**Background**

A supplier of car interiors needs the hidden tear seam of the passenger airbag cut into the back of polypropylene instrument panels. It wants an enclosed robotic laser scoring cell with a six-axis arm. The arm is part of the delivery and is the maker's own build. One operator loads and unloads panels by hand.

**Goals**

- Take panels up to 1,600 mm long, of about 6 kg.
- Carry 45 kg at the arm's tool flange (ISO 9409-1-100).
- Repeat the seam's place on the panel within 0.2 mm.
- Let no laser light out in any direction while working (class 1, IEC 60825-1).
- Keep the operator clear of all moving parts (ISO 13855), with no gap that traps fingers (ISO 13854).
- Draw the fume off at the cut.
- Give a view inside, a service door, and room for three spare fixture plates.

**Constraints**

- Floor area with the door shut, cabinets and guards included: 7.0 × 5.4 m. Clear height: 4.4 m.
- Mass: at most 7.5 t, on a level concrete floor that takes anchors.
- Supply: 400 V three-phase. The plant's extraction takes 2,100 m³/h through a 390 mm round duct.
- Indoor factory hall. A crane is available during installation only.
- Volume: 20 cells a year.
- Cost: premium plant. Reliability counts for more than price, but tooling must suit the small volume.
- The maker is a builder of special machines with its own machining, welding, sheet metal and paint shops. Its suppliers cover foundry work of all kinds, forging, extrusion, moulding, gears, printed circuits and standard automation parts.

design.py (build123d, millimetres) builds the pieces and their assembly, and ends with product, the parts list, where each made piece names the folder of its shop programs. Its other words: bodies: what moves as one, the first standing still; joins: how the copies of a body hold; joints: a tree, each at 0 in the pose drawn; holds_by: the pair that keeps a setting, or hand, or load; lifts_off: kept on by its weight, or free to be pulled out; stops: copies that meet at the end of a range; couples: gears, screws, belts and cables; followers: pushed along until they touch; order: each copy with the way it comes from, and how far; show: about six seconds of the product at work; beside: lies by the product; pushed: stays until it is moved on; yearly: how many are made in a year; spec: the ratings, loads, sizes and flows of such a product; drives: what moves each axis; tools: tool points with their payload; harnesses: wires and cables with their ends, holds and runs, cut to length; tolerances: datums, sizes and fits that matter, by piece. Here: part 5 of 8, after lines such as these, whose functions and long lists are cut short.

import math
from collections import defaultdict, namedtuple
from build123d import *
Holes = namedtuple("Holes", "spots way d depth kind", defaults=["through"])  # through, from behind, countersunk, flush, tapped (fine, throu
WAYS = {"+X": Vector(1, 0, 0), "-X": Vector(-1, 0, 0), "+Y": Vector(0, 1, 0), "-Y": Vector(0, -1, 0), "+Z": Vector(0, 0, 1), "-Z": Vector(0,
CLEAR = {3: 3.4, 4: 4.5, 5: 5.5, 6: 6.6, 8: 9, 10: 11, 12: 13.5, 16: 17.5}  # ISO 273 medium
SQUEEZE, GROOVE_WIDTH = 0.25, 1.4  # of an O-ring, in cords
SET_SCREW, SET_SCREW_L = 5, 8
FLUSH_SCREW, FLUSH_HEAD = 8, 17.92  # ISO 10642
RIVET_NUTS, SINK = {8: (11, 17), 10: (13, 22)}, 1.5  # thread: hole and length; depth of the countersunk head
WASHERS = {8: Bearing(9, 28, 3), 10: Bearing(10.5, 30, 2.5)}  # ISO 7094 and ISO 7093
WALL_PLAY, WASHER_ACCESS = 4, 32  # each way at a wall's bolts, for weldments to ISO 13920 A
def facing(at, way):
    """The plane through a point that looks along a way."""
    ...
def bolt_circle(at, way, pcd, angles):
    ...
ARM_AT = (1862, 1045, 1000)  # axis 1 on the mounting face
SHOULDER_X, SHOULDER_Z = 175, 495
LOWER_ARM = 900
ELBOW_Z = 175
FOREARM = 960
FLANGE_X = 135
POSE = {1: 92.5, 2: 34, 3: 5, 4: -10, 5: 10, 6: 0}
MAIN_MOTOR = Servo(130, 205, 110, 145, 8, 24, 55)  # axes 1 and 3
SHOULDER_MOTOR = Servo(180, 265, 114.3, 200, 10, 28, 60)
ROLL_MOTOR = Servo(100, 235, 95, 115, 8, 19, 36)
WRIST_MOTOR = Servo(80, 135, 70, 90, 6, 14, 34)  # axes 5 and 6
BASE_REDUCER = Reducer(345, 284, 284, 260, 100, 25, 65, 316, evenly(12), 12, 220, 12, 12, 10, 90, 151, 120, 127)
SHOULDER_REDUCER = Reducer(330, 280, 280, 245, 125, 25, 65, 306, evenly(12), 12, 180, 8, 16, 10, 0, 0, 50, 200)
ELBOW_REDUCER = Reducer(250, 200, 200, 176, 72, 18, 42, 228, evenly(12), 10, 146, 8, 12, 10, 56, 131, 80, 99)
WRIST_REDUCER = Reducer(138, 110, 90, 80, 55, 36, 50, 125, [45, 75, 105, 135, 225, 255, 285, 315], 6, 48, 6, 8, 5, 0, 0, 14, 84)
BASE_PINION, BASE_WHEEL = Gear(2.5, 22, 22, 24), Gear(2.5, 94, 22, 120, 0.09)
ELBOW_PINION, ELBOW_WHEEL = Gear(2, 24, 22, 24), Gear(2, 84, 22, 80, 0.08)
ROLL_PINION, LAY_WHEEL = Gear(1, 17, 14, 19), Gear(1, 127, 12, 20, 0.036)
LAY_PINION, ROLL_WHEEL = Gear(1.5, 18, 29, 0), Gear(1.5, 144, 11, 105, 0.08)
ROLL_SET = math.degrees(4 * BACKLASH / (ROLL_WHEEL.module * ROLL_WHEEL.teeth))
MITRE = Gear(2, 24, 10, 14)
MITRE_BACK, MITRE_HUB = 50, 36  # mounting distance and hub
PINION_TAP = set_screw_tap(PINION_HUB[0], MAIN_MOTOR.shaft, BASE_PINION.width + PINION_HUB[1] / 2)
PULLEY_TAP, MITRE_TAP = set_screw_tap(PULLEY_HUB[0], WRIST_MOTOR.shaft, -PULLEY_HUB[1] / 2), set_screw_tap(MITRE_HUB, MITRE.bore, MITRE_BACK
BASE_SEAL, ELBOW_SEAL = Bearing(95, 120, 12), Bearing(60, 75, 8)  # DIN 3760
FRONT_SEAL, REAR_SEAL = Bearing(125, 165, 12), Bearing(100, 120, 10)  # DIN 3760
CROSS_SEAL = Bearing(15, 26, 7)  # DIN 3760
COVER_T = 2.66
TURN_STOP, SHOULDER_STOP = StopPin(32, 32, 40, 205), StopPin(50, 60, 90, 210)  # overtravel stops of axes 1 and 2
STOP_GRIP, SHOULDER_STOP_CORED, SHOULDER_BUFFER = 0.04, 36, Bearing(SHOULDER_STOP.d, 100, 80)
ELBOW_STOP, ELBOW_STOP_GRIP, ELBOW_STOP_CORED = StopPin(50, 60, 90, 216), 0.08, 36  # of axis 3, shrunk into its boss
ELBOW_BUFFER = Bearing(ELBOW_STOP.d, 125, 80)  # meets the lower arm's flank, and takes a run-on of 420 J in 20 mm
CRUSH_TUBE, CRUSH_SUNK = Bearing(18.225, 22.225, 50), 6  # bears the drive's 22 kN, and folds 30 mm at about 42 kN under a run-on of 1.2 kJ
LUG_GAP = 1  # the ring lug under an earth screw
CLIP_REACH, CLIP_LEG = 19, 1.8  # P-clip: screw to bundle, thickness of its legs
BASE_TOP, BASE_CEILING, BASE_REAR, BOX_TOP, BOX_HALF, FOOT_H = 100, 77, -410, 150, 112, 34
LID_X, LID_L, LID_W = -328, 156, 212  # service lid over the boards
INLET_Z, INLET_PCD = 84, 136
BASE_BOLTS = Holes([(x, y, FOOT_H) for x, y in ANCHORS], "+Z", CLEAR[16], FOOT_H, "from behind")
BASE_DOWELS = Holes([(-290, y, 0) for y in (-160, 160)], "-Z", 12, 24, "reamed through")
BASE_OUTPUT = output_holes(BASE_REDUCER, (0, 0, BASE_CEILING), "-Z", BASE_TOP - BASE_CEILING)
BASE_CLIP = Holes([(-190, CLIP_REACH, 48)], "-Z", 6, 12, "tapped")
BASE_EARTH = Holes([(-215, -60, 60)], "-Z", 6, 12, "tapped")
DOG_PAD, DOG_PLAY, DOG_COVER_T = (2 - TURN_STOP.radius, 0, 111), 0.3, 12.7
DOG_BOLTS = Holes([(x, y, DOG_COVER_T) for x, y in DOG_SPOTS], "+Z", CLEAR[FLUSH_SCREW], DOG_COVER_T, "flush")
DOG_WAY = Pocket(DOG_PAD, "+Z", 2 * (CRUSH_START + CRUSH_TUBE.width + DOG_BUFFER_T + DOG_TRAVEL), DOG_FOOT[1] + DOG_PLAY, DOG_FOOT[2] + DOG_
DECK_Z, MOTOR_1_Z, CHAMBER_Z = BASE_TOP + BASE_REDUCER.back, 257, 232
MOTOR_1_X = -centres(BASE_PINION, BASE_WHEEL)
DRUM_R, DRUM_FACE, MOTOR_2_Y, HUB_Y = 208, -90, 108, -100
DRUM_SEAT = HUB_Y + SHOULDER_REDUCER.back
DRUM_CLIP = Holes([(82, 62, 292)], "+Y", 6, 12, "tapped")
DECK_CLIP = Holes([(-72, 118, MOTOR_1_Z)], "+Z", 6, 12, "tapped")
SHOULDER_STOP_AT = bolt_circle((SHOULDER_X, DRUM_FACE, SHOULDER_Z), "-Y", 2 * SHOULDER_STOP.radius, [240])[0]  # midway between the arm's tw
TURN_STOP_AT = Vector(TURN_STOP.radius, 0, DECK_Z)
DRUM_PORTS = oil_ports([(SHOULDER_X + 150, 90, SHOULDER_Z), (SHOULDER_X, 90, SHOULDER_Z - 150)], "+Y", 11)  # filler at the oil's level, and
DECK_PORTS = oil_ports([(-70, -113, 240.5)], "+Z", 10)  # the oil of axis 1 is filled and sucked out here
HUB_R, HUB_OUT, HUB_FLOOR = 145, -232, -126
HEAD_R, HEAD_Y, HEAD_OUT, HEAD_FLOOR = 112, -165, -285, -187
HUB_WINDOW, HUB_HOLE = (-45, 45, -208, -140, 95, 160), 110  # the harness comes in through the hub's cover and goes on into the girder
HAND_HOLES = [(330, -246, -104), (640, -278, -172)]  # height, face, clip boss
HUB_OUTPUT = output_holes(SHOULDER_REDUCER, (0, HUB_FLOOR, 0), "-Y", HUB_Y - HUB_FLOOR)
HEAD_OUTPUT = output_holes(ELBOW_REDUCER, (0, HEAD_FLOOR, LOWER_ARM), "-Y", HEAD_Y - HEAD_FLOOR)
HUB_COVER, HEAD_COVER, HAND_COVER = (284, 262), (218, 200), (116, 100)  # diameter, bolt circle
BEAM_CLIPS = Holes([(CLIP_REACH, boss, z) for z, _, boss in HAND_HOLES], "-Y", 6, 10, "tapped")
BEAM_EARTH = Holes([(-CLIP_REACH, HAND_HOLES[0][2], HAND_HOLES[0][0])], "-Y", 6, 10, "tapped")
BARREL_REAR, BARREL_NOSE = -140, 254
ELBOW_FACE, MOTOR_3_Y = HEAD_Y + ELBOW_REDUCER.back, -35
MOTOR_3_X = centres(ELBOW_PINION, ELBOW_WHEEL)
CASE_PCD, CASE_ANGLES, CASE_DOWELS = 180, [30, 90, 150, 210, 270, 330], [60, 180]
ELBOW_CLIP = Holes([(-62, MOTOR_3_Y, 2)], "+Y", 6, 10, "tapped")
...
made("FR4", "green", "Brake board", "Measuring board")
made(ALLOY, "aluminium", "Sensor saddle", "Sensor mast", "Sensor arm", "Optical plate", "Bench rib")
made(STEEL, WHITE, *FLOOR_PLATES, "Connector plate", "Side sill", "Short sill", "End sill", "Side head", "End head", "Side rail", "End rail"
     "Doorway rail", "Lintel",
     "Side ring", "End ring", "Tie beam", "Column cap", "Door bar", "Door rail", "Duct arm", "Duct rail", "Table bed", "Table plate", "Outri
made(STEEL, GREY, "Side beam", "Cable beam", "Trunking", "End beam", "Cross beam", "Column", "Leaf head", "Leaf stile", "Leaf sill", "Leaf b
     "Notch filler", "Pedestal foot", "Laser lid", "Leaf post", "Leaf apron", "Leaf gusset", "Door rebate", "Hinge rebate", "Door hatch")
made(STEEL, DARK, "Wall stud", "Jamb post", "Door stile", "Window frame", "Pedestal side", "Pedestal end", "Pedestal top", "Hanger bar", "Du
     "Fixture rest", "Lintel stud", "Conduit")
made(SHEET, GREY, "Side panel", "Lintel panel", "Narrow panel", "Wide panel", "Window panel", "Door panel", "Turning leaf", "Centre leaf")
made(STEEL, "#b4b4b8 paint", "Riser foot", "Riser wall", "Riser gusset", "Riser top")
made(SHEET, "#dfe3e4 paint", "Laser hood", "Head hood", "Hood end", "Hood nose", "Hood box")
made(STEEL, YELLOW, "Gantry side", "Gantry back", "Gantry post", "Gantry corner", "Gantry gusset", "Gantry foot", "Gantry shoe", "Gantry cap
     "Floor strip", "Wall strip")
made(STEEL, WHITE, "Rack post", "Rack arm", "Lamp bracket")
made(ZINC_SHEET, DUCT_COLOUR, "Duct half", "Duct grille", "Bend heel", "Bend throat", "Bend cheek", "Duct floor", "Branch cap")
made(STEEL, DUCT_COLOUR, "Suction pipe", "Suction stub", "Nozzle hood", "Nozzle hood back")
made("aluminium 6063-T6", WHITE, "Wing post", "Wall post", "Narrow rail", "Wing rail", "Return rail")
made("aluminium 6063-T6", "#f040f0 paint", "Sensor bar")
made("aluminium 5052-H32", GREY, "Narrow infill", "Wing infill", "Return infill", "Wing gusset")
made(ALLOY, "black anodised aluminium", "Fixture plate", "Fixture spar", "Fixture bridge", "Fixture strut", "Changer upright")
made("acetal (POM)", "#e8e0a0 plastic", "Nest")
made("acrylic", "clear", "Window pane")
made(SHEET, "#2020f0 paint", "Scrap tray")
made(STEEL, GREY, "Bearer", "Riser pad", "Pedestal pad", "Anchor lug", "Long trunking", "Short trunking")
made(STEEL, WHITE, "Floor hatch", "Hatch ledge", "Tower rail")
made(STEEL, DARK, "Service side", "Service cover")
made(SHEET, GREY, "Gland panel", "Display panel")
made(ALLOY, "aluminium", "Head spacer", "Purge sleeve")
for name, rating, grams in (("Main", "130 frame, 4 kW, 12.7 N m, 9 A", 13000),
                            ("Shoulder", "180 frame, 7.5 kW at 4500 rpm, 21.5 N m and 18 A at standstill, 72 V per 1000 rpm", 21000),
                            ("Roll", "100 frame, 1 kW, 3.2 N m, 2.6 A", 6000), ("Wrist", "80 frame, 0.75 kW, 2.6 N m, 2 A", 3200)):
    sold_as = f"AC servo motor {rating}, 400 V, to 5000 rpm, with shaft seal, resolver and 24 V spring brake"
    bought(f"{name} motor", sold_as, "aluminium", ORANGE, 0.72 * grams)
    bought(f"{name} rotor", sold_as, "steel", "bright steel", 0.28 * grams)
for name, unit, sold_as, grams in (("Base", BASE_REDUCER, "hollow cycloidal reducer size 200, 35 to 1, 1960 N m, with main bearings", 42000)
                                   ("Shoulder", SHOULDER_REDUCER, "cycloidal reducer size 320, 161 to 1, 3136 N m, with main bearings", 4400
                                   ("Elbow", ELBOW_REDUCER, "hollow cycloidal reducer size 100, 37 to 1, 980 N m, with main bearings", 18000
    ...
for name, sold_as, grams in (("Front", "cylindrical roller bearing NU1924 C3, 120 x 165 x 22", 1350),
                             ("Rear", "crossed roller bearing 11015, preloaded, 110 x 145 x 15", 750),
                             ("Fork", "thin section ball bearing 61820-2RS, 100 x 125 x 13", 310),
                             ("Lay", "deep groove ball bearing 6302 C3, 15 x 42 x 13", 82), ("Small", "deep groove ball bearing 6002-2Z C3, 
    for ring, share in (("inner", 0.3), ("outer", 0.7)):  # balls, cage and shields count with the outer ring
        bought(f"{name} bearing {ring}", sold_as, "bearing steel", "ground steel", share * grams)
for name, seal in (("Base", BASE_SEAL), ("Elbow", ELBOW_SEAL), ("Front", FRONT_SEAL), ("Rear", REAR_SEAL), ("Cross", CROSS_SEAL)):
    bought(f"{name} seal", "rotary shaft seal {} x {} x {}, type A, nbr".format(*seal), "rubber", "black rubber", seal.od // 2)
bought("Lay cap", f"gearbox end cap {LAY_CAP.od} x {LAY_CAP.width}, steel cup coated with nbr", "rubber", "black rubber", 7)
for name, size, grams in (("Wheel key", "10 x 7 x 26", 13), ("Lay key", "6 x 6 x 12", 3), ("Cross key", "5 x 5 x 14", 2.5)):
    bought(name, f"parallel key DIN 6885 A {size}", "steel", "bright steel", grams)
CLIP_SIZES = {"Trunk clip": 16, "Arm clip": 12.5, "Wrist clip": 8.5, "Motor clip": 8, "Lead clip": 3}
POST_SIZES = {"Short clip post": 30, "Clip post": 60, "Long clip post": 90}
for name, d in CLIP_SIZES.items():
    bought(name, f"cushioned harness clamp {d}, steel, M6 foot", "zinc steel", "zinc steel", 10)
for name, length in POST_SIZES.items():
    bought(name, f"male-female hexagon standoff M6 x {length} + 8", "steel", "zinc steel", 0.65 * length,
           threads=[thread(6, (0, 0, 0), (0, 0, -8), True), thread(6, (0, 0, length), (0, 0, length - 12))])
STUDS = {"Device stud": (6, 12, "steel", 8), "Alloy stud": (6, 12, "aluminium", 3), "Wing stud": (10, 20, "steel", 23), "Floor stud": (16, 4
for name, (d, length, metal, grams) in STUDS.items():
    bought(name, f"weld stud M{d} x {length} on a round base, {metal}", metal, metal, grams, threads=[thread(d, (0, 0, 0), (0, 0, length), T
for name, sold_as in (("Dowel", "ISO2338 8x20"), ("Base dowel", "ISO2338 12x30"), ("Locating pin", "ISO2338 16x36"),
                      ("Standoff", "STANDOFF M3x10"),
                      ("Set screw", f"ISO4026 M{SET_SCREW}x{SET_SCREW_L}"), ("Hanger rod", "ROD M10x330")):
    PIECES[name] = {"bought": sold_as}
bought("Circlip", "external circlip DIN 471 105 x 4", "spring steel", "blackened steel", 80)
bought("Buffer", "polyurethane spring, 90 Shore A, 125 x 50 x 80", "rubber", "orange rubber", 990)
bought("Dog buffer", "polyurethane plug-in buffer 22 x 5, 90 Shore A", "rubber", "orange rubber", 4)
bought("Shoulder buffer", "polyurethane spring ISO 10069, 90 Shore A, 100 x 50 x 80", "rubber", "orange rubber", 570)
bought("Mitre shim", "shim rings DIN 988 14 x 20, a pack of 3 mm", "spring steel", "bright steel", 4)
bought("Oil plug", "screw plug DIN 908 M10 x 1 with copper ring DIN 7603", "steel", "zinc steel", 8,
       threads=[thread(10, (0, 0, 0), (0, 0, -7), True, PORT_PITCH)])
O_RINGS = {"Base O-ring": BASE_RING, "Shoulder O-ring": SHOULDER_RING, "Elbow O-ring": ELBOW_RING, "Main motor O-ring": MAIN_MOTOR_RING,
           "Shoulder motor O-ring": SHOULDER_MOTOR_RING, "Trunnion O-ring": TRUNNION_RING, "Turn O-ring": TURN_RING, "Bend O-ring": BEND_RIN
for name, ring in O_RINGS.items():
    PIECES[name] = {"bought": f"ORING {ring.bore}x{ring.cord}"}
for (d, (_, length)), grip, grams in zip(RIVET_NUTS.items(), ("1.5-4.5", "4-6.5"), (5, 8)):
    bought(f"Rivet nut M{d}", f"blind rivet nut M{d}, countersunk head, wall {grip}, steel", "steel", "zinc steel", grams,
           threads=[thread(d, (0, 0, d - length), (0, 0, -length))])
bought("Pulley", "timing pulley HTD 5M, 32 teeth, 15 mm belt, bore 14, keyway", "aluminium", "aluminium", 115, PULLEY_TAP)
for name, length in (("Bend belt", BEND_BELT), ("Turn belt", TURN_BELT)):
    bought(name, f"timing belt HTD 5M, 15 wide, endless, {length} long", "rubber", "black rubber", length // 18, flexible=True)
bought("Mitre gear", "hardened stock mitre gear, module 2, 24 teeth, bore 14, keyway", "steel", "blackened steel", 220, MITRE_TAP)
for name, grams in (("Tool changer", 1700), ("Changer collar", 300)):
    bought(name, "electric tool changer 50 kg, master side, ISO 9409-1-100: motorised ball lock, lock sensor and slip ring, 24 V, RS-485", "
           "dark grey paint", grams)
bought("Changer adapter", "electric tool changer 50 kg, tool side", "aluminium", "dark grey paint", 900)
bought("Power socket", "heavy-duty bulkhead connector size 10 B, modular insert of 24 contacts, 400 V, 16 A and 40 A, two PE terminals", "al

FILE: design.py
BUSHES = {"Beam bush": (CABLE_HOLE, 40, POST), "Floor bush": (FLOOR_HOLE, 70, DECK), "Panel grommet": (PANEL_HOLE, 9, SKIN),
          "Hub bush": (HUB_HOLE, 102, COVER_T), "Table bush": (READER_HOLE, 18, SLAB), "Pedestal grommet": (PANEL_HOLE, 9, DECK),
          "Gantry bush": (CABLE_HOLE, 40, GANTRY_SIDE.wall), "Rail bush": (PANEL_HOLE, 12, BAR)}

for name, (hole, bore, wall) in BUSHES.items():
    bought(name, f"rubber grommet for a {hole} mm hole, {hole} x {bore}, {wall:.1f} mm panel", "rubber", "black rubber", round(hole * (wall + 9) / 120), flexible=True)
for name, d in STUCK_CLIPS.items():
    bought(name, f"self-adhesive cable clip {d:.0f}", "PA6", "light grey plastic", 2)
bought("Grommet", "strain relief grommet 3, for a hole of 10", "rubber", "black rubber", 2)
bought("Feed-through", "M23 panel feed-through connector, 630 V", "brass", "nickel", 90, threads=[thread(25, (0, 0, 0), (0, 0, -12), True)])
bought("Feed-through nut", "panel nut M25 x 1.5", "brass", "nickel", 12, threads=[thread(25, (0, 0, 0), (0, 0, 4))])
bought("Interface box", "sensor interface box with five modules, 24 V", "aluminium", "grey paint", 1800, INTERFACE_TAPS)
for name, finish, grams, taps in (("Sensor slide", "black paint", 1000, SLIDE_TAPS[:1]), ("Slide carriage", "aluminium", 280, SLIDE_TAPS[1:]),
                                  ("Slide motor", "#e01018 paint", 400, ())):
    bought(name, "linear actuator: slide with servo motor and self-locking lead screw, stroke 35, 60 N, 24 V", "aluminium", finish, grams, *taps)
bought("Sensor head", "optical distance sensor, 24 V", "aluminium", "dark grey paint", 600, HEAD_TAPS)
bought("Reference pin", "tool centre point gauge", "steel", "#f04040 paint", 5600)
for name, form, grams in (("Guide pin", "round", 95), ("Diamond pin", "diamond", 75)):
    bought(name, f"hardened and ground locating pin 16 s6 x 70, {form}, with tapered nose", "steel", "ground steel", grams)
bought("Guide bush", "hardened headless jig bush 16.2 x 24 x 36", "steel", "ground steel", 70)
for d, standard, grams in ((8, "ISO 7094", 13), (10, "ISO 7093", 12)):
    bought(f"Washer M{d}", f"large washer {standard} M{d}", "steel", "zinc steel", grams)
bought("Washer screw", "socket head cap screw M8 x 25, 12.9, with captive hardened washer 15 x 1.6 and thread lock", "steel", "blackened steel", 17,
       threads=[thread(TILT_WASHER.bore, (0, 0, 0), (0, 0, TILT_WASHER.width - TILT_SCREW_L), True)])
for name, length in BRUSHES.items():
    bought(name, f"light-tight strip brush {LEAF_GAP} x {length:.0f}, flame-retardant bristles round a foil, in a weld-on steel holder", "steel",
           "black paint", round(0.3 * length))
PIECES["Button screw M8x12"] = {"bought": "ISO7380 M8x12"}
bought("Hinge pin", "weld-on hinge 20 x 140", "steel", GREY, 210)
bought("Hinge socket", "weld-on hinge 20 x 140", "steel", GREY, 170)
bought("Wing foot", "levelling foot, base 96 with two anchor holes, square tube insert", "zinc", "zinc steel", 420)
bought("Wing knob", "weld-on hanging knob 44", "aluminium", "black paint", 50)
bought("Post cap", "square tube plug 44.45", "PP", "light grey plastic", 12)
bought("Hood handle", "weld-on bow handle 110", "steel", "black paint", 150)
bought("Laser source", "sealed CO2 laser source with built-in RF stage, 48 V, 10.6 um, 150 W, water cooled, 4 l/min", "aluminium", "aluminium", 48000)
bought("Laser shutter", "laser safety shutter with beam dump, spring-closed, 24 V coil, two position contacts", "aluminium", "black paint", 6000)
bought("Depth sensor", "coaxial laser depth sensor with beam combiner, 24 V", "aluminium", "black paint", 4000)
bought("Laser head", "laser head with copper turning mirror, ZnSe lens f 300 and gas nozzle", "aluminium", "aluminium", 7000)
for name, sold_as, grams in (("Duct transition", "duct transition 384 x 250 to 315", 3200), ("Duct tee", "conical duct tee 390 x 315 x 315", 5200),
                             ("Outlet elbow", "pressed duct elbow 390, 90 degrees", 8200),
                             ("Branch elbow", "pressed duct elbow 315, 90 degrees, long leg", 7400)):
    bought(name, sold_as, "steel", DUCT_COLOUR, grams)
bought("Junction box", "junction box 350 x 390 x 200 with Ethernet bus node, 24 V, ports fused at 2 A", "aluminium", "#d8d0c8 paint", 6200, JUNCTION_TAPS)
bought("Duct damper", "duct damper 390", "steel", DARK, 8000)
bought("Table drive", "servo rotary indexing table 340 with brake, 1.5 kW, 900 N m", "cast iron", WHITE, 72000)
bought("Table dial", "servo rotary indexing table 340 with brake, 1.5 kW, 900 N m", "steel", "bright steel", 30000, DIAL_TAPS)
bought("Dashboard", "car instrument panel", "PP", "#d8b484 plastic", 5200, prop=True)
bought("Dashboard duct", "car instrument panel", "PP", "#a8c0c8 plastic", 700, prop=True)
for name, sold_as, finish, grams in (
    ("Swing clamp", "manual swing clamp 16 with locking star knob", "#30c030 paint", 250),
    ("Clamp arm", "manual swing clamp 16 with locking star knob", "black paint", 200),
    ("Wall switch", "coded safety switch, two channels, 24 V", "yellow plastic", 150), ("Switch target", "coded target for a safety switch", DARK, 60),
    ("Safety module", "safety input module IP67, six two-channel M12 ports, safe bus, 24 V", "yellow plastic", 450), ("Display", "status display 24 inch, 24 V", GREY, 6000),
    ("Button box", "push-button station with emergency stop, 2 NC", WHITE, 700),
    ("Stop button", "push-button station with emergency stop, 2 NC", "red plastic", 40),
    ("Operator panel", "operator touch panel, 24 V", "#50509a paint", 7000), ("Operator screen", "operator touch panel, 24 V", "#208020 plastic", 500),
    ("Key bar", "two-hand start bar, 24 V", "light grey paint", 900), ("Junction lid", "lid for a junction box 350 x 390", "#d8d0c8 paint", 1800),
    ("Field module", "field module IP67 with Ethernet switch and safe inputs, nine M12 ports fused at 2 A, 24 V", DARK, 600),
    ("Terminal box", "smoke sensor box, 24 V", "#ece6e0 paint", 500), ("Lamp", "LED machine lamp 590, 24 V", WHITE, 900),
    ("Light curtain", "safety light curtain 600, 24 V", "#30d0a0 paint", 900), ("Photo eye", "light barrier, 24 V", "#f09020 paint", 120),
    ("Area scanner", "safety area scanner, protective range 5.5 m, 24 V", "#f8b0f8 paint", 1100), ("Camera", "process camera, 24 V", "#901020 paint", 400),
    ("Light strip", "LED door signal strip, 24 V", "#30f060 paint", 200), ("Purge fan", "filtered purge air blower, 24 V", "black paint", 2600),
    ("Fixture reader", "fixture code reader, 24 V", DARK, 500), ("Door lock", "magnetic guard lock 500 N with two safety contacts, inside release and padlock hasp, 24 V",
            "light grey paint", 600),
    ("Lock armature", "armature plate for a magnetic guard lock, on its sprung block", "light grey paint", 400),
    ("Tower base", "signal tower, three lamps, 24 V", "light grey paint", 250), ("Green lens", "signal tower, three lamps, 24 V", "green plastic", 60),
    ("Amber lens", "signal tower, three lamps, 24 V", "yellow plastic", 60), ("Red lens", "signal tower, three lamps, 24 V", "red plastic", 60),
):
    bought(name, sold_as, "aluminium", finish, grams)
for name, sold_as, kg in (("Laser supply", "laser supply 48 V 40 A with 2 kW chiller, flow switch, gate input and two-channel interlock", 160),
                          ("Scoring controller", "pulse and process controller cabinet, 400 V", 110),
                          ("Mains cabinet", "isolator and fuse cabinet, 400 V, 32 A and 16 A fuses", 120),
                          ("Control cabinet", "robot and cell controller cabinet, 400 V, with servo amplifiers, safety controller and fused 24 V supply", 380)):
    bought(name, sold_as, "steel", WHITE, 1000 * kg, cabinet_tap(name), plinth_taps(name))
    bought(f"{name} cover", f"front cover for a cabinet's plinth, {CABINETS[name][1]} x {PLINTH_H}", "steel", WHITE, round(5.7 * CABINETS[name][1], -2))


# ---------------------------------------------------------------- where each copy goes, what holds it, and in which order


def at(x, y, z, way="+Z", turn=0):
    return facing((x, y, z), way).location * Rot(0, 0, turn)


def point(frame, *xyz):
    return (frame * Pos(*xyz)).position


def heading(frame, way="+Z"):
    return point(frame, WAYS[way] if isinstance(way, str) else Vector(way).normalized()) - frame.position


def fit(piece, places, body="cell", **joins):
    """Sets copies of a piece and gives their names. A join names one copy or a tuple for all of them, or a list with an entry for each."""
    names = []
    for k, place in enumerate(places if isinstance(places, list) else [places]):
        PLACES[piece].append(place)
        names.append(f"{piece}-{len(PLACES[piece])}")
        for kind, hosts in joins.items():
            mine = hosts[k] if isinstance(hosts, list) else hosts
            JOINS.extend([names[-1], host, kind] for host in ([mine] if isinstance(mine, str) else mine))
    BODIES[body] += names
    return names


def put(names, way=None, travel=300):
    way = WAYS[way] if isinstance(way, str) else way
    return {"put": names} if way is None else {"put": names, "from": tuple(way), "travel": travel}


def singly(step):
    return [{**step, "put": [name]} for name in step["put"]]


def via(step, *moves):
    """The same step, with further moves on its way out."""
    return {"put": step["put"], "path": [Vector(step["from"]) * step["travel"], *moves]}


def group(name, *steps):
    ORDER.append({"group": name, "steps": list(steps)})
    return ["@" + name]


def screws(frame, holes, length, body="cell", travel=0):
    """The step that drives a cap screw through each of these clearance holes. All go in with thread locker, which isn't drawn"""
    d = max(size for size in CLEAR if CLEAR[size] <= holes.d)
    PIECES[f"Screw M{d}x{length}"] = {"bought": f"ISO4762 M{d}x{length}"}
    places = [frame * facing(spot, holes.way).location for spot in holes.spots]
    return put(fit(f"Screw M{d}x{length}", places, body), heading(frame, holes.way), travel or length + 5)


def wall_bolts(frame, holes, length, travel):
    """The steps that lay a washer over each of these wide holes and drive its screw."""
    d = round(holes.d - 2 * WALL_PLAY)
    washers = fit(f"Washer M{d}", [frame * at(*spot, holes.way) for spot in holes.spots])
    heads = [spot + WAYS[holes.way] * WASHERS[d].width for spot in holes.spots]
    return [put(washers, heading(frame, holes.way), travel), screws(frame, Holes(heads, holes.way, CLEAR[d], 0), length, travel=travel)]


def screws_at(frame, spots, z, d, length, body="cell", way="+Z"):
    return screws(frame, Holes([(x, y, z) for x, y in spots], way, CLEAR[d], 0), length, body)


def flush_screws(frame, holes, length):
    name = f"Flush screw M{FLUSH_SCREW}x{length}"
    PIECES[name] = {"bought": f"ISO10642 M{FLUSH_SCREW}x{length}"}
    return put(fit(name, [frame * at(*spot, holes.way) for spot in holes.spots]), heading(frame, holes.way), length + 5)


def nuts(places, d, body="cell", travel=30):
    PIECES[f"Nut M{d}"] = {"bought": f"ISO4032 M{d}"}
    return put(fit(f"Nut M{d}", places, body), heading(places[0]), travel)


def set_screw(hub, tap, shaft, body):
    """The step that locks a keyed hub on its shaft."""
    return put(fit("Set screw", hub * at(0, shaft / 2 + SET_SCREW_L, tap.spots[0][2], "+Y"), body), heading(hub, "+Y"), 16)


def o_ring(name, face, body, travel=20):
    """The step that lays an O-ring in the step at a bore's mouth."""
    return put(fit(name, face * Pos(0, 0, (SQUEEZE - 1) * O_RINGS[name].cord / 2), body), heading(face), travel)


def oil_plugs(frame, ports, body):
    return put(fit("Oil plug", [frame * at(*spot, ports.way) for spot in ports.spots], body), heading(frame, ports.way), 15)


def rivet_nuts(host, place, holes):
    d = next(d for d, (hole, _) in RIVET_NUTS.items() if hole == holes.d)
    return put(fit(f"Rivet nut M{d}", [place * at(*spot, holes.way) for spot in holes.spots], crimp=host), heading(place, holes.way), 30)


def bearing(name, place, housing, shaft):
    """housing, shaft: (body, the copy that the ring is pressed onto)."""
    return fit(f"{name} bearing outer", place, housing[0], press=housing[1]) + fit(f"{name} bearing inner", place, shaft[0], press=shaft[1])


def reducer(name, case, output, turn, bodies):
    return fit(f"{name} reducer case", case, bodies[0]) + fit(f"{name} reducer output", output, bodies[1]) + fit(f"{name} reducer input",
            case * Rot(0, 0, turn), bodies[2])


def geared_reducer(name, axis, case, output, gears, bodies):
    """A hollow reducer with its wheel. The wheel goes onto the bare input sleeve, on an anvil; the reducer's maker then builds the sleeve in."""
    *unit, sleeve = reducer(name, case, output, 0, bodies)
    centre_gear = group(f"axis {axis} input", put([sleeve]), put(fit(f"{name} wheel", case * gears, bodies[2], press=sleeve), heading(case), 80))
    return group(f"axis {axis} unit", put(unit), put(centre_gear, heading(case), 120))


def motor(name, place, rotor, bodies):
    return fit(f"{name} motor", place, bodies[0]) + fit(f"{name} rotor", rotor, bodies[1])


def meshed(wheel, turn, toward, pinion):
    """How a pinion stands that lies at an angle from a wheel which is turned so."""
    return toward + 180 + 180 / pinion.teeth - (turn - toward) * wheel.teeth / pinion.teeth


HOLDS, EARTHS, STOP_BOXES, PANELS = {}, {}, {}, {}


def earth_screw(name, frame, tap, way, body):
    """The step that sets an earth screw; way: how the wire leaves, on the face under it."""
    face = frame * at(*tap.spots[0], tap.way)
    step = screws_at(face, [(0, 0)], LUG_GAP, 6, 10, body)
    EARTHS[name] = {"on": step["put"][0], "by": "ring M6", "at": face.position, "out": heading(face, way), "row": heading(face)}
    return step


def clip(hold, size, frame, foot, way, toward, body, post=None):
    """The steps that screw a P-clip to a tapped hole, on a post if it has one; toward: from the screw to the bundle."""
    seat = frame * Plane(origin=foot, x_dir=-Vector(toward), z_dir=WAYS[way]).location
    steps = [put(fit(post, seat, body), heading(seat), 20)] if post else []
    seat *= Pos(0, 0, POST_SIZES.get(post, 0))
    band = fit(size, seat, body)
    HOLDS[hold] = {"by": band[0], "at": point(seat, clip_eye(CLIP_SIZES[size])), "along": heading(seat, "+Y")}
    return [*steps, put(band, heading(seat), 20), screws_at(seat, [(0, 0)], CLIP_LEG, 6, 10, body)]


BASE = Pos(ARM_AT)
FRAME = BASE * Rot(0, 0, POSE[1])
LOWER = FRAME * Pos(SHOULDER_X, 0, SHOULDER_Z) * Rot(0, POSE[2], 0)
ELBOW = LOWER * Pos(0, 0, LOWER_ARM) * Rot(0, POSE[3], 0)
ROLL = ELBOW * Pos(0, 0, ELBOW_Z) * Rot(POSE[4], 0, 0)
WRIST = ROLL * Pos(FOREARM, 0, 0)
HAND = WRIST * Rot(0, POSE[5], 0)
TOOL = HAND * Pos(FLANGE_X, 0, 0) * Rot(POSE[6], 0, 0) * at(0, 0, 0, "+X")
MOTORS = {
    1: FRAME * at(MOTOR_1_X, 0, MOTOR_1_Z, "-Z", -90), 2: FRAME * at(SHOULDER_X, MOTOR_2_Y, SHOULDER_Z, "-Y", -90),
    3: ELBOW * at(MOTOR_3_X, MOTOR_3_Y, 0, "-Y", -90),
    4: ELBOW * at(BARREL_REAR, MOTOR_4_Y, MOTOR_4_Z, "-X", 90), 5: WRIST * at(MOTOR_5_X, WRIST_SIDE, 0, "+Y", 180),
    6: WRIST * at(MOTOR_6_X, -WRIST_SIDE, 0, "-Y"),
}
INLET = BASE * at(BASE_REAR, 0, INLET_Z, "-X")
MAST = WRIST * at(SADDLE_X + SADDLE.w / 2, 0, 0, "+X")
SLIDE = MAST * Pos(0, 0, MAST_T)
SENSOR = SLIDE * Pos(0, 0, -CARRIAGE_PROUD)
INTERFACE_FRAME = ELBOW * INTERFACE_PLACE


def build_wrist():
    left, right, ahead = heading(WRIST, "+Y"), heading(WRIST, "-Y"), heading(HAND, "+X")
    turn, bend, cross, half_tooth = HAND * at(TURN_X, 0, 0, "-X"), at(0, BEND_Y, 0, "+Y"), HAND * at(0, 0, 0, "-Y"), 180 / MITRE.teeth
    mitre = HAND * at(0, 0, 0, "+X", half_tooth)
    turn_unit = group(
        "axis 6 unit", put(reducer("Turn", turn, TOOL * at(0, 0, TURN_X - FLANGE_X, "-Z"), -half_tooth, ("hand", "flange", "input 6"))),
        put(fit("Mitre shim", mitre * Pos(0, 0, MITRE_BACK), "input 6"), -ahead, 40),
        put(fit("Cross key", turn * Rot(0, 0, -half_tooth) * at(*TURN_KEYWAY.at, "+X"), "input 6"), heading(mitre, "+X"), 20),
        put(fit("Mitre gear", mitre, "input 6"), -ahead, 40), set_screw(mitre, MITRE_TAP, MITRE.bore, "input 6"))
    trunnion = group(
        "trunnion", put(fit("Trunnion", cross, "hand")),
        put(bearing("Fork", cross * Pos(0, 0, 85), ("forearm", ()), ("hand", "Trunnion-1")), left, 50),
        put(fit("Cross seal", cross * at(0, 0, 63 + CROSS_SEAL.width, "-Z"), "hand", press="Trunnion-1"), left, 30),
        put(bearing("Small", cross * Pos(0, 0, 53), ("hand", "Trunnion-1"), ("cross shaft", "Cross shaft-1")), left, 30),
        put(bearing("Small", cross * Pos(0, 0, 94), ("hand", "Trunnion-1"), ("cross shaft", "Cross shaft-1")), right, 30),
        put(fit("Cross shaft", cross, "cross shaft"), right, 120), put(fit("Mitre shim", cross * Pos(0, 0, MITRE_BACK), "cross shaft"), left, 40),
        put(fit("Cross key", [cross * facing(way.at, way.way).location for way in CROSS_KEYWAYS], "cross shaft"), ahead, 80),
        put(fit("Mitre gear", cross, "cross shaft"), left, 50), set_screw(cross, MITRE_TAP, MITRE.bore, "cross shaft"))
    hand = group("tilt housing", put(fit("Tilt housing", HAND, "hand")), oil_plugs(HAND, TILT_PORTS, "hand"), o_ring("Bend O-ring", HAND * bend, "hand"))
    steps = [
        put(fit("Wrist housing", WRIST, "forearm")), put(hand, heading(WRIST, "+X"), 200),
        put(reducer("Bend", WRIST * bend, HAND * bend, 0, ("forearm", "hand", "input 5")), left, 100),
        screws(WRIST * bend, case_bolts(WRIST_REDUCER, "+Z"), 30, "forearm"),
        put(fit("Washer screw", [HAND * at(*spot, TILT_OUTPUT.way) for spot in TILT_OUTPUT.spots], "hand"), right, 130),
        o_ring("Trunnion O-ring", cross * Pos(0, 0, TILT_SIDE), "hand", 60), put(trunnion, right, 130), screws(cross, TRUNNION_BOLTS, 55, "hand"),
        o_ring("Turn O-ring", HAND * at(TILT_FACE, 0, 0, "+X"), "hand"), put(turn_unit, ahead, 100), screws(turn, case_bolts(WRIST_REDUCER), 25, "hand"),
        put(fit("Tool flange", TOOL, "flange"), ahead, 40), screws(TOOL, FLANGE_BOLTS, 20, "flange"),
        put(fit("Tool changer", TOOL, "flange") + fit("Changer collar", HAND, "hand"), ahead, 110), screws(TOOL, CHANGER_BOLTS, 30, "flange"),
        screws_at(HAND * Pos(COLLAR_TAP.spots[0]), [(0, 0)], 3, 6, 12, "hand"),
    ]
    for axis, x, side, way, belt, driven in ((5, MOTOR_5_X, 1, "+Y", "Bend belt", "input 5"), (6, MOTOR_6_X, -1, "-Y", "Turn belt", "cross shaft")):
        seat, out, rotor = WRIST * at(x, side * WRIST_SIDE, 0, way), heading(WRIST, way), f"rotor {axis}"
        unit = motor("Wrist", MOTORS[axis], seat, ("forearm", rotor))
        driver, follower = WRIST * at(x, side * PULLEY_Y, 0, way), (WRIST if axis == 5 else HAND) * at(0, side * PULLEY_Y, 0, way)
        carrier = group(
            f"motor {axis}", put(fit("Motor plate", seat, "forearm")), put(unit, -out, 60), screws(MOTORS[axis], motor_bolts(WRIST_MOTOR), 20, "forearm"),
            put(fit("Pulley", driver, rotor), out, 40), set_screw(driver, PULLEY_TAP, WRIST_MOTOR.shaft, rotor),
            *(clip("wrist", "Wrist clip", seat, (*PLATE_CLIP, 0), "-Z", (0, 1, 0), "forearm", "Long clip post") if axis == 6 else []))
        steps += [
            put(carrier, out, 180), screws_at(seat, PLATE_SPOTS, MOTOR_PLATE_T, 5, 16, "forearm"),
            put(fit("Pulley", follower, driven), out, 40), set_screw(follower, PULLEY_TAP, WRIST_MOTOR.shaft, driven),
            {"put": fit(belt, WRIST * at(0, side * (PULLEY_Y + 2.5), 0, way), "forearm"), "in_place": "wound"},
        ]
    return group("wrist", *steps)

def build_upper_arm():
    """The keyed wheels, here and on axis 1, are shrunk on warm. Axis 4 is packed with grease; the liquid gasket on its flat joints isn't drawn"""
    ahead, left = heading(ELBOW, "+X"), heading(ELBOW, "+Y")
    shaft, lid, unit = ROLL * at(0, 0, 0, "+X"), ELBOW * at(LID_BACK, 0, 0, "+X"), ELBOW * at(0, HEAD_Y, 0, "+Y")
    lay_turn = meshed(ROLL_WHEEL, POSE[4] + ROLL_SET / 2, 0, LAY_PINION)
    lay = ELBOW * at(0, LAY_Y, ELBOW_Z, "+X", lay_turn)
    pinion_4 = ELBOW * at(0, MOTOR_4_Y, MOTOR_4_Z, "+X", meshed(LAY_WHEEL, lay_turn, MOTOR_4_ANGLE, ROLL_PINION))
    pinion_3 = unit * at(MOTOR_3_X, 0, 0, "+Z", meshed(ELBOW_WHEEL, 0, 0, ELBOW_PINION))
    gears = Pos(0, 0, ELBOW_REDUCER.length + 4)
    layshaft = group(
        "layshaft", put(fit("Layshaft", lay, "layshaft")), put(fit("Lay key", lay * at(*LAY_KEYWAY.at, "+X"), "layshaft"), heading(lay, "+X"), 30),
        put(fit("Lay wheel", lay * Pos(0, 0, LAY_X - LAY_WHEEL.width), "layshaft", press="Layshaft-1"), -ahead, 40),
        put(bearing("Lay", lay * Pos(0, 0, LAY_REAR), ("elbow", ()), ("layshaft", "Layshaft-1")), -ahead, 30))
    gear_lid = group(
        "gear lid", put(fit("Gear lid", lid, "elbow")),
        put(fit("Rear seal", shaft * Pos(0, 0, CASE_BACK - REAR_SEAL.width), "elbow", press="Gear lid-1"), ahead, 30))
    motor_4 = group(
        "motor 4", put(motor("Roll", MOTORS[4], pinion_4 * at(0, 0, BARREL_REAR, "-Z"), ("elbow", "rotor 4"))),
        put(fit("Roll pinion", pinion_4, "rotor 4"), -ahead, 50), set_screw(pinion_4, ROLL_TAP, ROLL_MOTOR.shaft, "rotor 4"))
    motor_3 = group(
        "motor 3", put(motor("Main", MOTORS[3], pinion_3 * at(0, 0, MOTOR_3_Y - HEAD_Y, "-Z"), ("elbow", "rotor 3"))),
        put(fit("Elbow pinion", pinion_3 * gears, "rotor 3"), -left, 50), set_screw(pinion_3 * gears, PINION_TAP, MAIN_MOTOR.shaft, "rotor 3"))
    gearbox = geared_reducer("Elbow", 3, unit, LOWER * at(0, HEAD_Y, LOWER_ARM, "+Y"), gears, ("elbow", "lower arm", "input 3"))
    wheel, stop, retainer = shaft * Pos(0, 0, WHEEL_X), ELBOW * at(*ELBOW_STOP_AT, "-Y"), ELBOW * at(CASE_FLOOR, 0, ELBOW_Z, "-X")
    split_wheel = group(
        "split wheel", put(fit("Roll wheel", wheel, "forearm", press="Tube shaft-1")),
        put(fit("Roll ring", wheel * at(0, 0, ROLL_WHEEL.width, turn=ROLL_SET), "forearm"), ahead, 40),
        screws(wheel * Rot(0, 0, ROLL_SET), ROLL_BOLTS, 16, "forearm"))
    wrist = build_wrist()
    return group(
        "upper arm", put(fit("Elbow housing", ELBOW, "elbow")),
        put(bearing("Front", shaft * Pos(0, 0, BARREL_NOSE - 36), ("elbow", "Elbow housing-1"), ("forearm", "Tube shaft-1")), ahead, 60),
        put(fit("Front seal", shaft * at(0, 0, BARREL_NOSE - 1, "-Z"), "elbow", press="Elbow housing-1"), ahead, 40),
        put(fit("Tube shaft", shaft, "forearm"), ahead, 520),
        put(fit("Dowel", [ELBOW * at(*spot, "-X") for spot in bolt_circle((BARREL_REAR + 12, 0, ELBOW_Z), "-X", CASE_PCD, CASE_DOWELS)], "elbow",
                press="Elbow housing-1"), -ahead, 120),
        put(fit("Gear case", ELBOW, "elbow"), -ahead, 120), screws(ELBOW, CASE_BOLTS, 35, "elbow"),
        put(bearing("Rear", shaft * Pos(0, 0, CASE_FLOOR), ("elbow", "Gear case-1"), ("forearm", "Tube shaft-1")), -ahead, 100),
        put(fit("Bearing retainer", retainer, "elbow"), -ahead, 100), screws(retainer, RETAINER_BOLTS, 12, "elbow", 80),
        put(bearing("Lay", lay * Pos(0, 0, LAY_SHOULDER), ("elbow", "Gear case-1"), ("layshaft", "Layshaft-1")), -ahead, 100),
        {"put": fit("Wheel key", shaft * at(*SHAFT_CUTS[1].at, "+X"), "forearm"), "path": [heading(shaft, "+X") * 10, -ahead * 100]},
        put(split_wheel, -ahead, 100),
        put(fit("Circlip", shaft * Pos(0, 0, WHEEL_X - CIRCLIP.width), "forearm", snap="Tube shaft-1"), -ahead, 60),
        put(fit("Dowel", [ELBOW * at(CASE_BACK + 12, y, z, "-X") for y, z in LID_DOWELS], "elbow", press="Gear case-1"), -ahead, 40),
        put(layshaft, -ahead, 100), put(fit("Lay cap", ELBOW * at(BARREL_REAR, LAY_Y, ELBOW_Z, "-X"), "elbow", press="Gear case-1"), ahead, 30),
        put(gear_lid, -ahead, 60), screws(lid, LID_BOLTS, 25, "elbow"),
        put(motor_4, ahead, 100), screws(MOTORS[4], motor_bolts(ROLL_MOTOR), 25, "elbow"),
        o_ring("Elbow O-ring", ELBOW * at(0, ELBOW_FACE, 0, "-Y"), "elbow"), put(gearbox, -left, 150), screws(unit, case_bolts(ELBOW_REDUCER), 45, "elbow"),
        put(fit("Elbow seal", ELBOW * at(0, MOTOR_3_Y - 1, 0, "-Y"), "elbow", press="Elbow housing-1"), left, 40),
        o_ring("Main motor O-ring", MOTORS[3] * at(0, 0, 0, "-Z"), "elbow"), put(motor_3, left, 100), screws(MOTORS[3], motor_bolts(MAIN_MOTOR), 25, "elbow"),
        oil_plugs(ELBOW, ELBOW_PORTS, "elbow"), put(fit("Stop post", stop, "elbow", press="Elbow housing-1"), -left, 80),
        put(fit("Buffer", stop * Pos(0, 0, ELBOW_STOP.proud - ELBOW_BUFFER.width), "elbow", press="Stop post-1"), -left, 100),
        *clip("elbow", "Arm clip", ELBOW, ELBOW_CLIP.spots[0], "+Y", (0, 0, 1), "elbow", "Long clip post"),
        *clip("cap", "Wrist clip", lid, (*LID_CLIP, 0), "-Z", (-0.8, -0.6, 0), "elbow", "Short clip post"),
        put(fit("Forearm", ROLL, "forearm"), ahead, 60), screws(ROLL, FOREARM_BOLTS, 35, "forearm", 240),
        put(fit("Dowel", [ROLL * at(*spot, "+X") for spot in bolt_circle((FOREARM_END - 12, 0, 0), "+X", NECK_PCD, [0, 180])], "forearm", press="Forearm-1"),
            ahead, 40),
        put(wrist, ahead, 60), *singly(screws(ROLL, NECK_BOLTS, 35, "forearm")))


def build_service_lid():
    lid = BASE * Pos(LID_X, 0, BOX_TOP)
    under = COVER_T - BOARD_DROP
    return lid, group(
        "service lid", put(fit("Service lid", lid)), put(fit("Standoff", [lid * at(x, y, COVER_T, "-Z") for x, y in STANDOFFS], press="Service lid-1"), "+Z",
                20),
        put(fit("Brake board", lid * Pos(BRAKE_BOARD[2], 0, under - BOARD_T)), "-Z", 40),
        put(fit("Measuring board", lid * at(MEASURING_BOARD[2], 0, under, "-Z")), "-Z", 40),
        screws_at(lid, STANDOFFS, under - BOARD_T, 3, 8, way="-Z"))


def build_sensor():
    back, arm = heading(MAST, "-Z"), MAST * Pos(0, 0, -CARRIAGE_PROUD)
    return group(
        "sensor", put(fit("Sensor slide", SLIDE, "forearm") + fit("Slide motor", SLIDE, "forearm") + fit("Slide carriage", SLIDE, "carriage")),
        put(fit("Sensor mast", MAST, "forearm"), back, 30), screws_at(MAST, SLIDE_SPOTS, 0, 8, 25, "forearm", "-Z"),
        put(fit("Sensor arm", arm, "carriage"), back, 30), screws_at(arm, [spot[:2] for spot in SLIDE_TAPS[1].spots], 0, 8, 25, "carriage", "-Z"),
        put(fit("Sensor head", SENSOR, "carriage"), -back, 60), screws_at(arm, HEAD_SPOTS, 0, 8, 25, "carriage", "-Z"))


def build_arm():
    left, right = heading(FRAME, "+Y"), heading(FRAME, "-Y")
    upper_arm, (lid, service_lid), sensor = build_upper_arm(), build_service_lid(), build_sensor()
    unit_1, unit_2 = FRAME * Pos(0, 0, BASE_TOP), FRAME * at(SHOULDER_X, HUB_Y, SHOULDER_Z, "+Y")
    pinion, gears = unit_1 * at(MOTOR_1_X, 0, 0, "+Z", meshed(BASE_WHEEL, 0, 180, BASE_PINION)), Pos(0, 0, BASE_REDUCER.length + 4)
    gearbox = geared_reducer("Base", 1, unit_1, BASE * Pos(0, 0, BASE_TOP), gears, ("frame", "cell", "input 1"))
    motor_1 = group(
        "motor 1", put(motor("Main", MOTORS[1], pinion * at(0, 0, MOTOR_1_Z - BASE_TOP, "-Z"), ("frame", "rotor 1"))),
        put(fit("Base pinion", pinion * gears, "rotor 1"), "-Z", 50), set_screw(pinion * gears, PINION_TAP, MAIN_MOTOR.shaft, "rotor 1"))
    inlet = group(
        "inlet", put(fit("Connector plate", INLET)),
        put(fit("Power socket", INLET * Pos(0, POWER_Y, INLET_T)), "-X", 280),
        screws_at(INLET, [spot[:2] for spot in POWER_TAPS.spots], INLET_T + POWER_FLANGE[2], 4, 10),
        put(fit("Feed-through", [INLET * Pos(x, y, INLET_T) for x, y in INLETS.values()]), "-X", 280),
        put(fit("Feed-through nut", [INLET * at(x, y, 0, "-Z") for x, y in INLETS.values()]), "+X", 30))
    slider, dog_cover = BASE * Pos(DOG_PAD) * Pos(0, 0, -DOG_WAY.depth), BASE * Pos(0, 0, DOG_PAD[2])
    dog_steps = [put(fit("Stop dog", slider, "dog"))]
    for seat in DOG_SEATS:
        floor = slider * at(*seat.at, seat.way) * Pos(0, 0, -CRUSH_SUNK)
        tube = fit("Crush tube", floor, "dog", glue="Stop dog-1")
        dog_steps += [put(tube, heading(floor), 20), put(fit("Dog buffer", floor * Pos(0, 0, CRUSH_TUBE.width), "dog", press=tube), heading(floor), 20)]
    base = group("base", put(fit("Base", BASE)), put(group("stop dog", *dog_steps), "+Z", 80), put(fit("Dog cover", dog_cover), "+Z", 60),
                 flush_screws(dog_cover, DOG_BOLTS, 25))
    stop = FRAME * at(*SHOULDER_STOP_AT, "-Y")

    def covered(name, cover, y, z):
        place = LOWER * at(0, y, z, "-Y")
        return [put(fit(name, place, "lower arm"), right, 60), screws(place, cover_bolts(cover), 10, "lower arm")]

    steps = [
        put(fit("Turning frame", FRAME, "frame")),
        put(fit("Base seal", FRAME * at(0, 0, CHAMBER_Z + BASE_SEAL.width, "-Z"), "frame", press="Turning frame-1"), "-Z", 120),
        o_ring("Base O-ring", FRAME * at(0, 0, DECK_Z, "-Z"), "frame"), put(gearbox, "-Z", 150), screws(unit_1, case_bolts(BASE_REDUCER), 60, "frame"),
        put(fit("Turn stop", FRAME * at(*TURN_STOP_AT, "-Z"), "frame", press="Turning frame-1"), "-Z", 80), put(base, "-Z", 150), screws(BASE, BASE_OUTPUT, 40),
        o_ring("Main motor O-ring", MOTORS[1] * at(0, 0, 0, "-Z"), "frame"), put(motor_1, "+Z", 100), screws(MOTORS[1], motor_bolts(MAIN_MOTOR), 25, "frame"),
        o_ring("Shoulder O-ring", FRAME * at(SHOULDER_X, DRUM_SEAT, SHOULDER_Z, "-Y"), "frame", 80),
        put(reducer("Shoulder", unit_2, LOWER * at(0, HUB_Y, 0, "+Y"), 0, ("frame", "lower arm", "rotor 2")), right, 280),
        screws(unit_2, case_bolts(SHOULDER_REDUCER), 60, "frame"),
        o_ring("Shoulder motor O-ring", MOTORS[2] * at(0, 0, 0, "-Z"), "frame"),
        put(motor("Shoulder", MOTORS[2], MOTORS[2] * Rot(0, 0, 90), ("frame", "rotor 2")), left, 100),
        screws(MOTORS[2], motor_bolts(SHOULDER_MOTOR), 25, "frame"),
        oil_plugs(FRAME, DECK_PORTS, "frame"), oil_plugs(FRAME, DRUM_PORTS, "frame"),
        put(fit("Shoulder stop", stop, "frame", press="Turning frame-1"), right, 80),
        put(fit("Shoulder buffer", stop * Pos(0, 0, SHOULDER_STOP.proud - SHOULDER_BUFFER.width), "frame", press="Shoulder stop-1"), right, 100),
        *clip("base", "Trunk clip", BASE, BASE_CLIP.spots[0], "-Z", (0, -1, 0), "cell"),
        *clip("deck", "Motor clip", FRAME, DECK_CLIP.spots[0], "+Z", (0, -1, 0), "frame", "Short clip post"),
        *clip("drum", "Motor clip", FRAME, DRUM_CLIP.spots[0], "+Y", (0, 0, 1), "frame", "Clip post"),
        put(fit("Lower arm", LOWER, "lower arm"), right, 200), screws(LOWER, HUB_OUTPUT, 50, "lower arm"), *covered("Hub cover", HUB_COVER, HUB_OUT, 0),
        put(fit("Hub bush", LOWER * at(0, HUB_OUT - COVER_T, 0, "-Y"), "lower arm", snap="Hub cover-1"), right, 20),
        *clip("frame", "Arm clip", stop, STOP_CLIP.spots[0], "+Z", (0.5, -0.866, 0), "frame", "Long clip post"),
        *clip("low", "Arm clip", LOWER, BEAM_CLIPS.spots[0], "-Y", (-1, 0, 0), "lower arm", "Clip post"),
        *clip("high", "Arm clip", LOWER, BEAM_CLIPS.spots[1], "-Y", (-1, 0, 0), "lower arm", "Clip post"),
        earth_screw("base", BASE, BASE_EARTH, "-X", "cell"), earth_screw("lower arm", LOWER, BEAM_EARTH, "+Y", "lower arm"),
        put(upper_arm, left, 150), screws(LOWER, HEAD_OUTPUT, 40, "lower arm"),
        put(inlet, "-X", 60), screws(INLET, INLET_BOLTS, 16), put(fit("Grommet", WRIST * Pos(GROMMET_AT), "forearm", snap="Wrist housing-1"), heading(WRIST),
                30),
        put(fit("Interface bracket", INTERFACE_FRAME, "elbow"), left, 30), screws(INTERFACE_FRAME, BRACKET_FEET, 16, "elbow"),
        put(fit("Interface box", INTERFACE_FRAME, "elbow"), heading(INTERFACE_FRAME, "-X"), 60), screws(INTERFACE_FRAME, INTERFACE_BOLTS, 16, "elbow"),
        put(fit("Sensor saddle", WRIST * at(SADDLE_X, 32, SADDLE_Z + SADDLE.h / 2, "-Y"), "forearm"), heading(WRIST), 40),
        screws_at(WRIST, [spot[:2] for spot in SADDLE_TAPS.spots], SADDLE_Z + SADDLE.h, 8, 30, "forearm"),
        put(sensor, heading(WRIST), 100), screws_at(MAST, MAST_SPOTS, MAST_T, 8, 25, "forearm"),
        put(service_lid, "+Z", 60), put(fit("Button cover", lid * Pos(0, 0, COVER_T)), "+Z", 30),
        *[screws_at(lid, [spot[:2] for spot in spots], COVER_T + over, 5, 10)
          for spots, over in ((SERVICE_BOLTS.spots[:2], BUTTON_COVER_T), (SERVICE_BOLTS.spots[2:], 0))],
        put(fit("Rear cap", ELBOW, "elbow"), heading(ELBOW, "-X"), 80), screws(ELBOW, CAP_BOLTS, 45, "elbow"),
        *covered("Head cover", HEAD_COVER, HEAD_OUT, LOWER_ARM), *[step for z, y, _ in HAND_HOLES for step in covered("Hand hole cover", HAND_COVER, y, z)],
    ]
    for place in (WRIST * at(0, WRIST_SIDE, 0, "+Y"), WRIST * at(0, -WRIST_SIDE, 0, "-Y")):
        steps += [put(fit("Side cover", place, "forearm"), heading(place), 60), screws(place, SIDE_BOLTS, 30, "forearm")]
    return group("arm", *steps, *clip("side", "Lead clip", PLACES["Side cover"][1], SIDE_CLIP.spots[0], "+Z", (0, 1, 0), "forearm", "Short clip post"))


def on_studs(names, place, spots, host, t, stud="Floor stud", body="cell", travel=80, away=()):
    """The steps that weld studs to a host, set something on them and run the nuts down."""
    feet = [place * Pos(x, y) for x, y in spots]
    return [put(fit(stud, feet, body, weld=host), heading(place), travel), put(names, heading(place), travel),
            *[via(nut, *away) if away else nut for nut in singly(nuts([foot * Pos(0, 0, t) for foot in feet], STUDS[stud][0], body, travel))]]


def mount(piece, size, place, host, stud="Device stud", body="cell", parts=(), travel=80):
    place *= Pos(0, 0, STUD_BASE[6][1])
    names = fit(piece, place, body) + [name for part, offset in parts for name in fit(part, place * Pos(offset), body)]
    return on_studs(names, place, lug_spots(size), host, LUG_T, stud, body, travel)


def button_box(name, place, host, stud="Device stud"):
    steps = mount("Button box", BUTTON_BOX, place, host, stud, parts=[("Stop button", (0, 30, BUTTON_BOX[2]))])
    STOP_BOXES[name] = steps[1]["put"][0]
    return steps


def lined(bush, place, host):
    """The step that snaps a grommet into a cable hole."""
    return put(fit(bush, place, snap=host), heading(place), BUSHES[bush][2] + 20)


def over_bushes(bushes, *devices):
    """The steps that mount devices over lined cable holes: every stud is welded before the rubber goes in."""
    return [*[steps[0] for steps in devices], *bushes, *[step for steps in devices for step in steps[1:]]]


def floor_under(place, spots):
    tiles = [(f"{name}-{k + 1}", x, y, length, width) for name, (length, width, corners) in FLOOR_PLATES.items() for k, (x, y) in enumerate(corners)]
    return [next(name for name, x, y, length, width in tiles if 0 <= p.X - x < length and 0 <= p.Y - y < width)
            for p in (point(place, *spot) for spot in spots)]


def floor_bushes(*drops):
    spots = [DROPS[name] for name in drops]
    return put(fit("Floor bush", [Pos(x, y, FLOOR) for x, y in spots], snap=floor_under(Pos(), spots)), "+Z", 20)


def build_floor():
    sides = tuple(fit("Side beam", at(POST / 2, 0, SKID / 2, "+Y")) + fit("Cable beam", at(CABIN_X - POST / 2, CABIN_Y, SKID / 2, "-Y", 180)))
    rows = [POST / 2, CABIN_Y - POST / 2, *CROSS_BEAMS]
    beams = fit("End beam", [at(POST, y, SKID / 2, "+X") for y in rows[:2]], weld=sides) + fit("Cross beam", [at(POST, y, SKID / 2, "+X") for y in CROSS_BEAMS],
            weld=sides)
    ORDER.extend([put(list(sides)), put(beams, "+Z")])
    ORDER.extend(rivet_nuts(f"{kind}-{k + 1}", PLACES[kind][k], tube.holes[k])
                 for kind, tube in (("Side beam", SIDE_BEAM), ("Cable beam", CABLE_BEAM), ("End beam", END_BEAM)) for k in range(len(PLACES[kind])))
    bearers = fit("Bearer", [at(x, BEARER_Y, SKID / 2, "+Y") for x in BEARERS_X], weld=(beams[1], beams[7]))
    # The pads are tacked on with the drilled feet as their templates, and welded all round before the floor plates are laid.
    pads = fit("Riser pad", [at(ARM_AT[0] - RISER_PAD.length / 2, y, SKID + PAD_T / 2, "+X") for y in CROSS_BEAMS[:2]], weld=beams[2:4])
    pads += fit("Pedestal pad", [at(x, PEDESTAL_Y - PEDESTAL_PAD.length / 2, SKID + PAD_T / 2, "+Y") for x in BEARERS_X], weld=bearers)
    hosts, feet = zip(*[(beam, at(x, y, 0, turn=turn) * Pos(0, -ANCHOR_AT[1])) for beam, spots in GROUND_ANCHORS.items() for x, y, turn in spots])
    ORDER.extend([put(bearers, "+Z"), put(pads, "+Z"), put(fit("Anchor lug", list(feet), weld=list(hosts)), "+Z")])
    crossings = [*[(sides[0], at(0, y, z, "-X")) for y, z in BAY_CROSSINGS], *[(sides[1], at(CABIN_X, y, CABLE_Z, "+X")) for y in LANES.values()],
                 (beams[2], at(CROSSING_X, rows[2] - BAR, CABLE_Z, "-Y")),
                 *[(bearers[1], at(BEARERS_X[1] - BAR, LANES[lane], CABLE_Z, "-X")) for lane in ("laser", "water")]]
    for y, kind, host in zip(LANES.values(), (*TRUNKINGS, "Short trunking"), (beams[3], beams[4], beams[7], "Short trunking-1")):
        ORDER.append(put(fit(kind, at(TRUNKING_END, y, CABLE_Z, "-X"), weld=host), "+Z"))
    ORDER.append(put(fit("Floor strip", [at(-FLOOR_STRIP.w / 2, y, 40, "+Y") for y in (100, CABIN_Y - 100 - FLOOR_STRIP.length)], weld="Side beam-1"), "-X",
                     100))
    safety_studs, *safety = mount("Safety module", SAFETY_MODULE, MODULE_PLACE, sides[0])
    field_studs, *field = mount("Field module", FIELD_MODULE, at(0, *BAY_MODULE_AT, "-X"), sides[0])
    ORDER.extend([safety_studs, field_studs, *[put(fit("Beam bush", place, snap=beam), heading(place), 110) for beam, place in crossings]])
    for name, (_, width, corners) in FLOOR_PLATES.items():
        under = [tuple(beam for beam, row in zip(beams, rows) if y - BAR < row < y + width + BAR) for _, y in corners]
        sheets = fit(name, [Pos(x + SEAM / 2, y + SEAM / 2, SKID) for x, y in corners], weld=under)
        ledges = [at(x, y, SKID - DECK, turn=turn) for x, y, turn in HATCHES if floor_under(Pos(), [(x, y)]) == sheets]
        ORDER.append(put(group(name.lower(), put(sheets), put(fit("Hatch ledge", ledges, weld=sheets[0]), "-Z", 30)) if ledges else sheets, "+Z"))
    ORDER.extend([floor_bushes(*DROPS), *safety, *field])

def build_riser():
    foot = Pos(*ARM_AT[:2], PAD_TOP)
    sides = [foot * Rot(0, 0, 90 * k) * Pos(0, 0, RISER_STOCK) for k in range(4)]
    steps = [put(fit("Riser foot", foot))]
    steps += [put(fit("Riser wall", side * at(-RISER / 2, RISER_T - RISER / 2, 0, "-Y"), weld="Riser foot-1"), heading(side, "-Y")) for side in sides]
    walls = [step["put"][0] for step in steps[1:]]
    steps += [put(fit("Riser gusset", [side * at(RISER / 2, 6.35, 0, "-Y") for side in sides], weld=[("Riser foot-1", wall) for wall in walls[1:] + walls[:1]]),
                  "+Z", 800),
              put(fit("Riser top", BASE * Pos(0, 0, -RISER_TOP), weld=tuple(walls)), "+Z"),
              put(fit("Base dowel", [BASE * Pos(x, y, -18) for x, y, _ in BASE_DOWELS.spots], press="Riser top-1"), "+Z", 40)]
    riser, arm = group("riser", *steps), build_arm()
    ORDER.extend([put(riser, "+Z"), screws(foot, RISER_ANCHORS, 55), put(arm, "+Z"), *singly(screws(BASE, BASE_BOLTS, 60))])
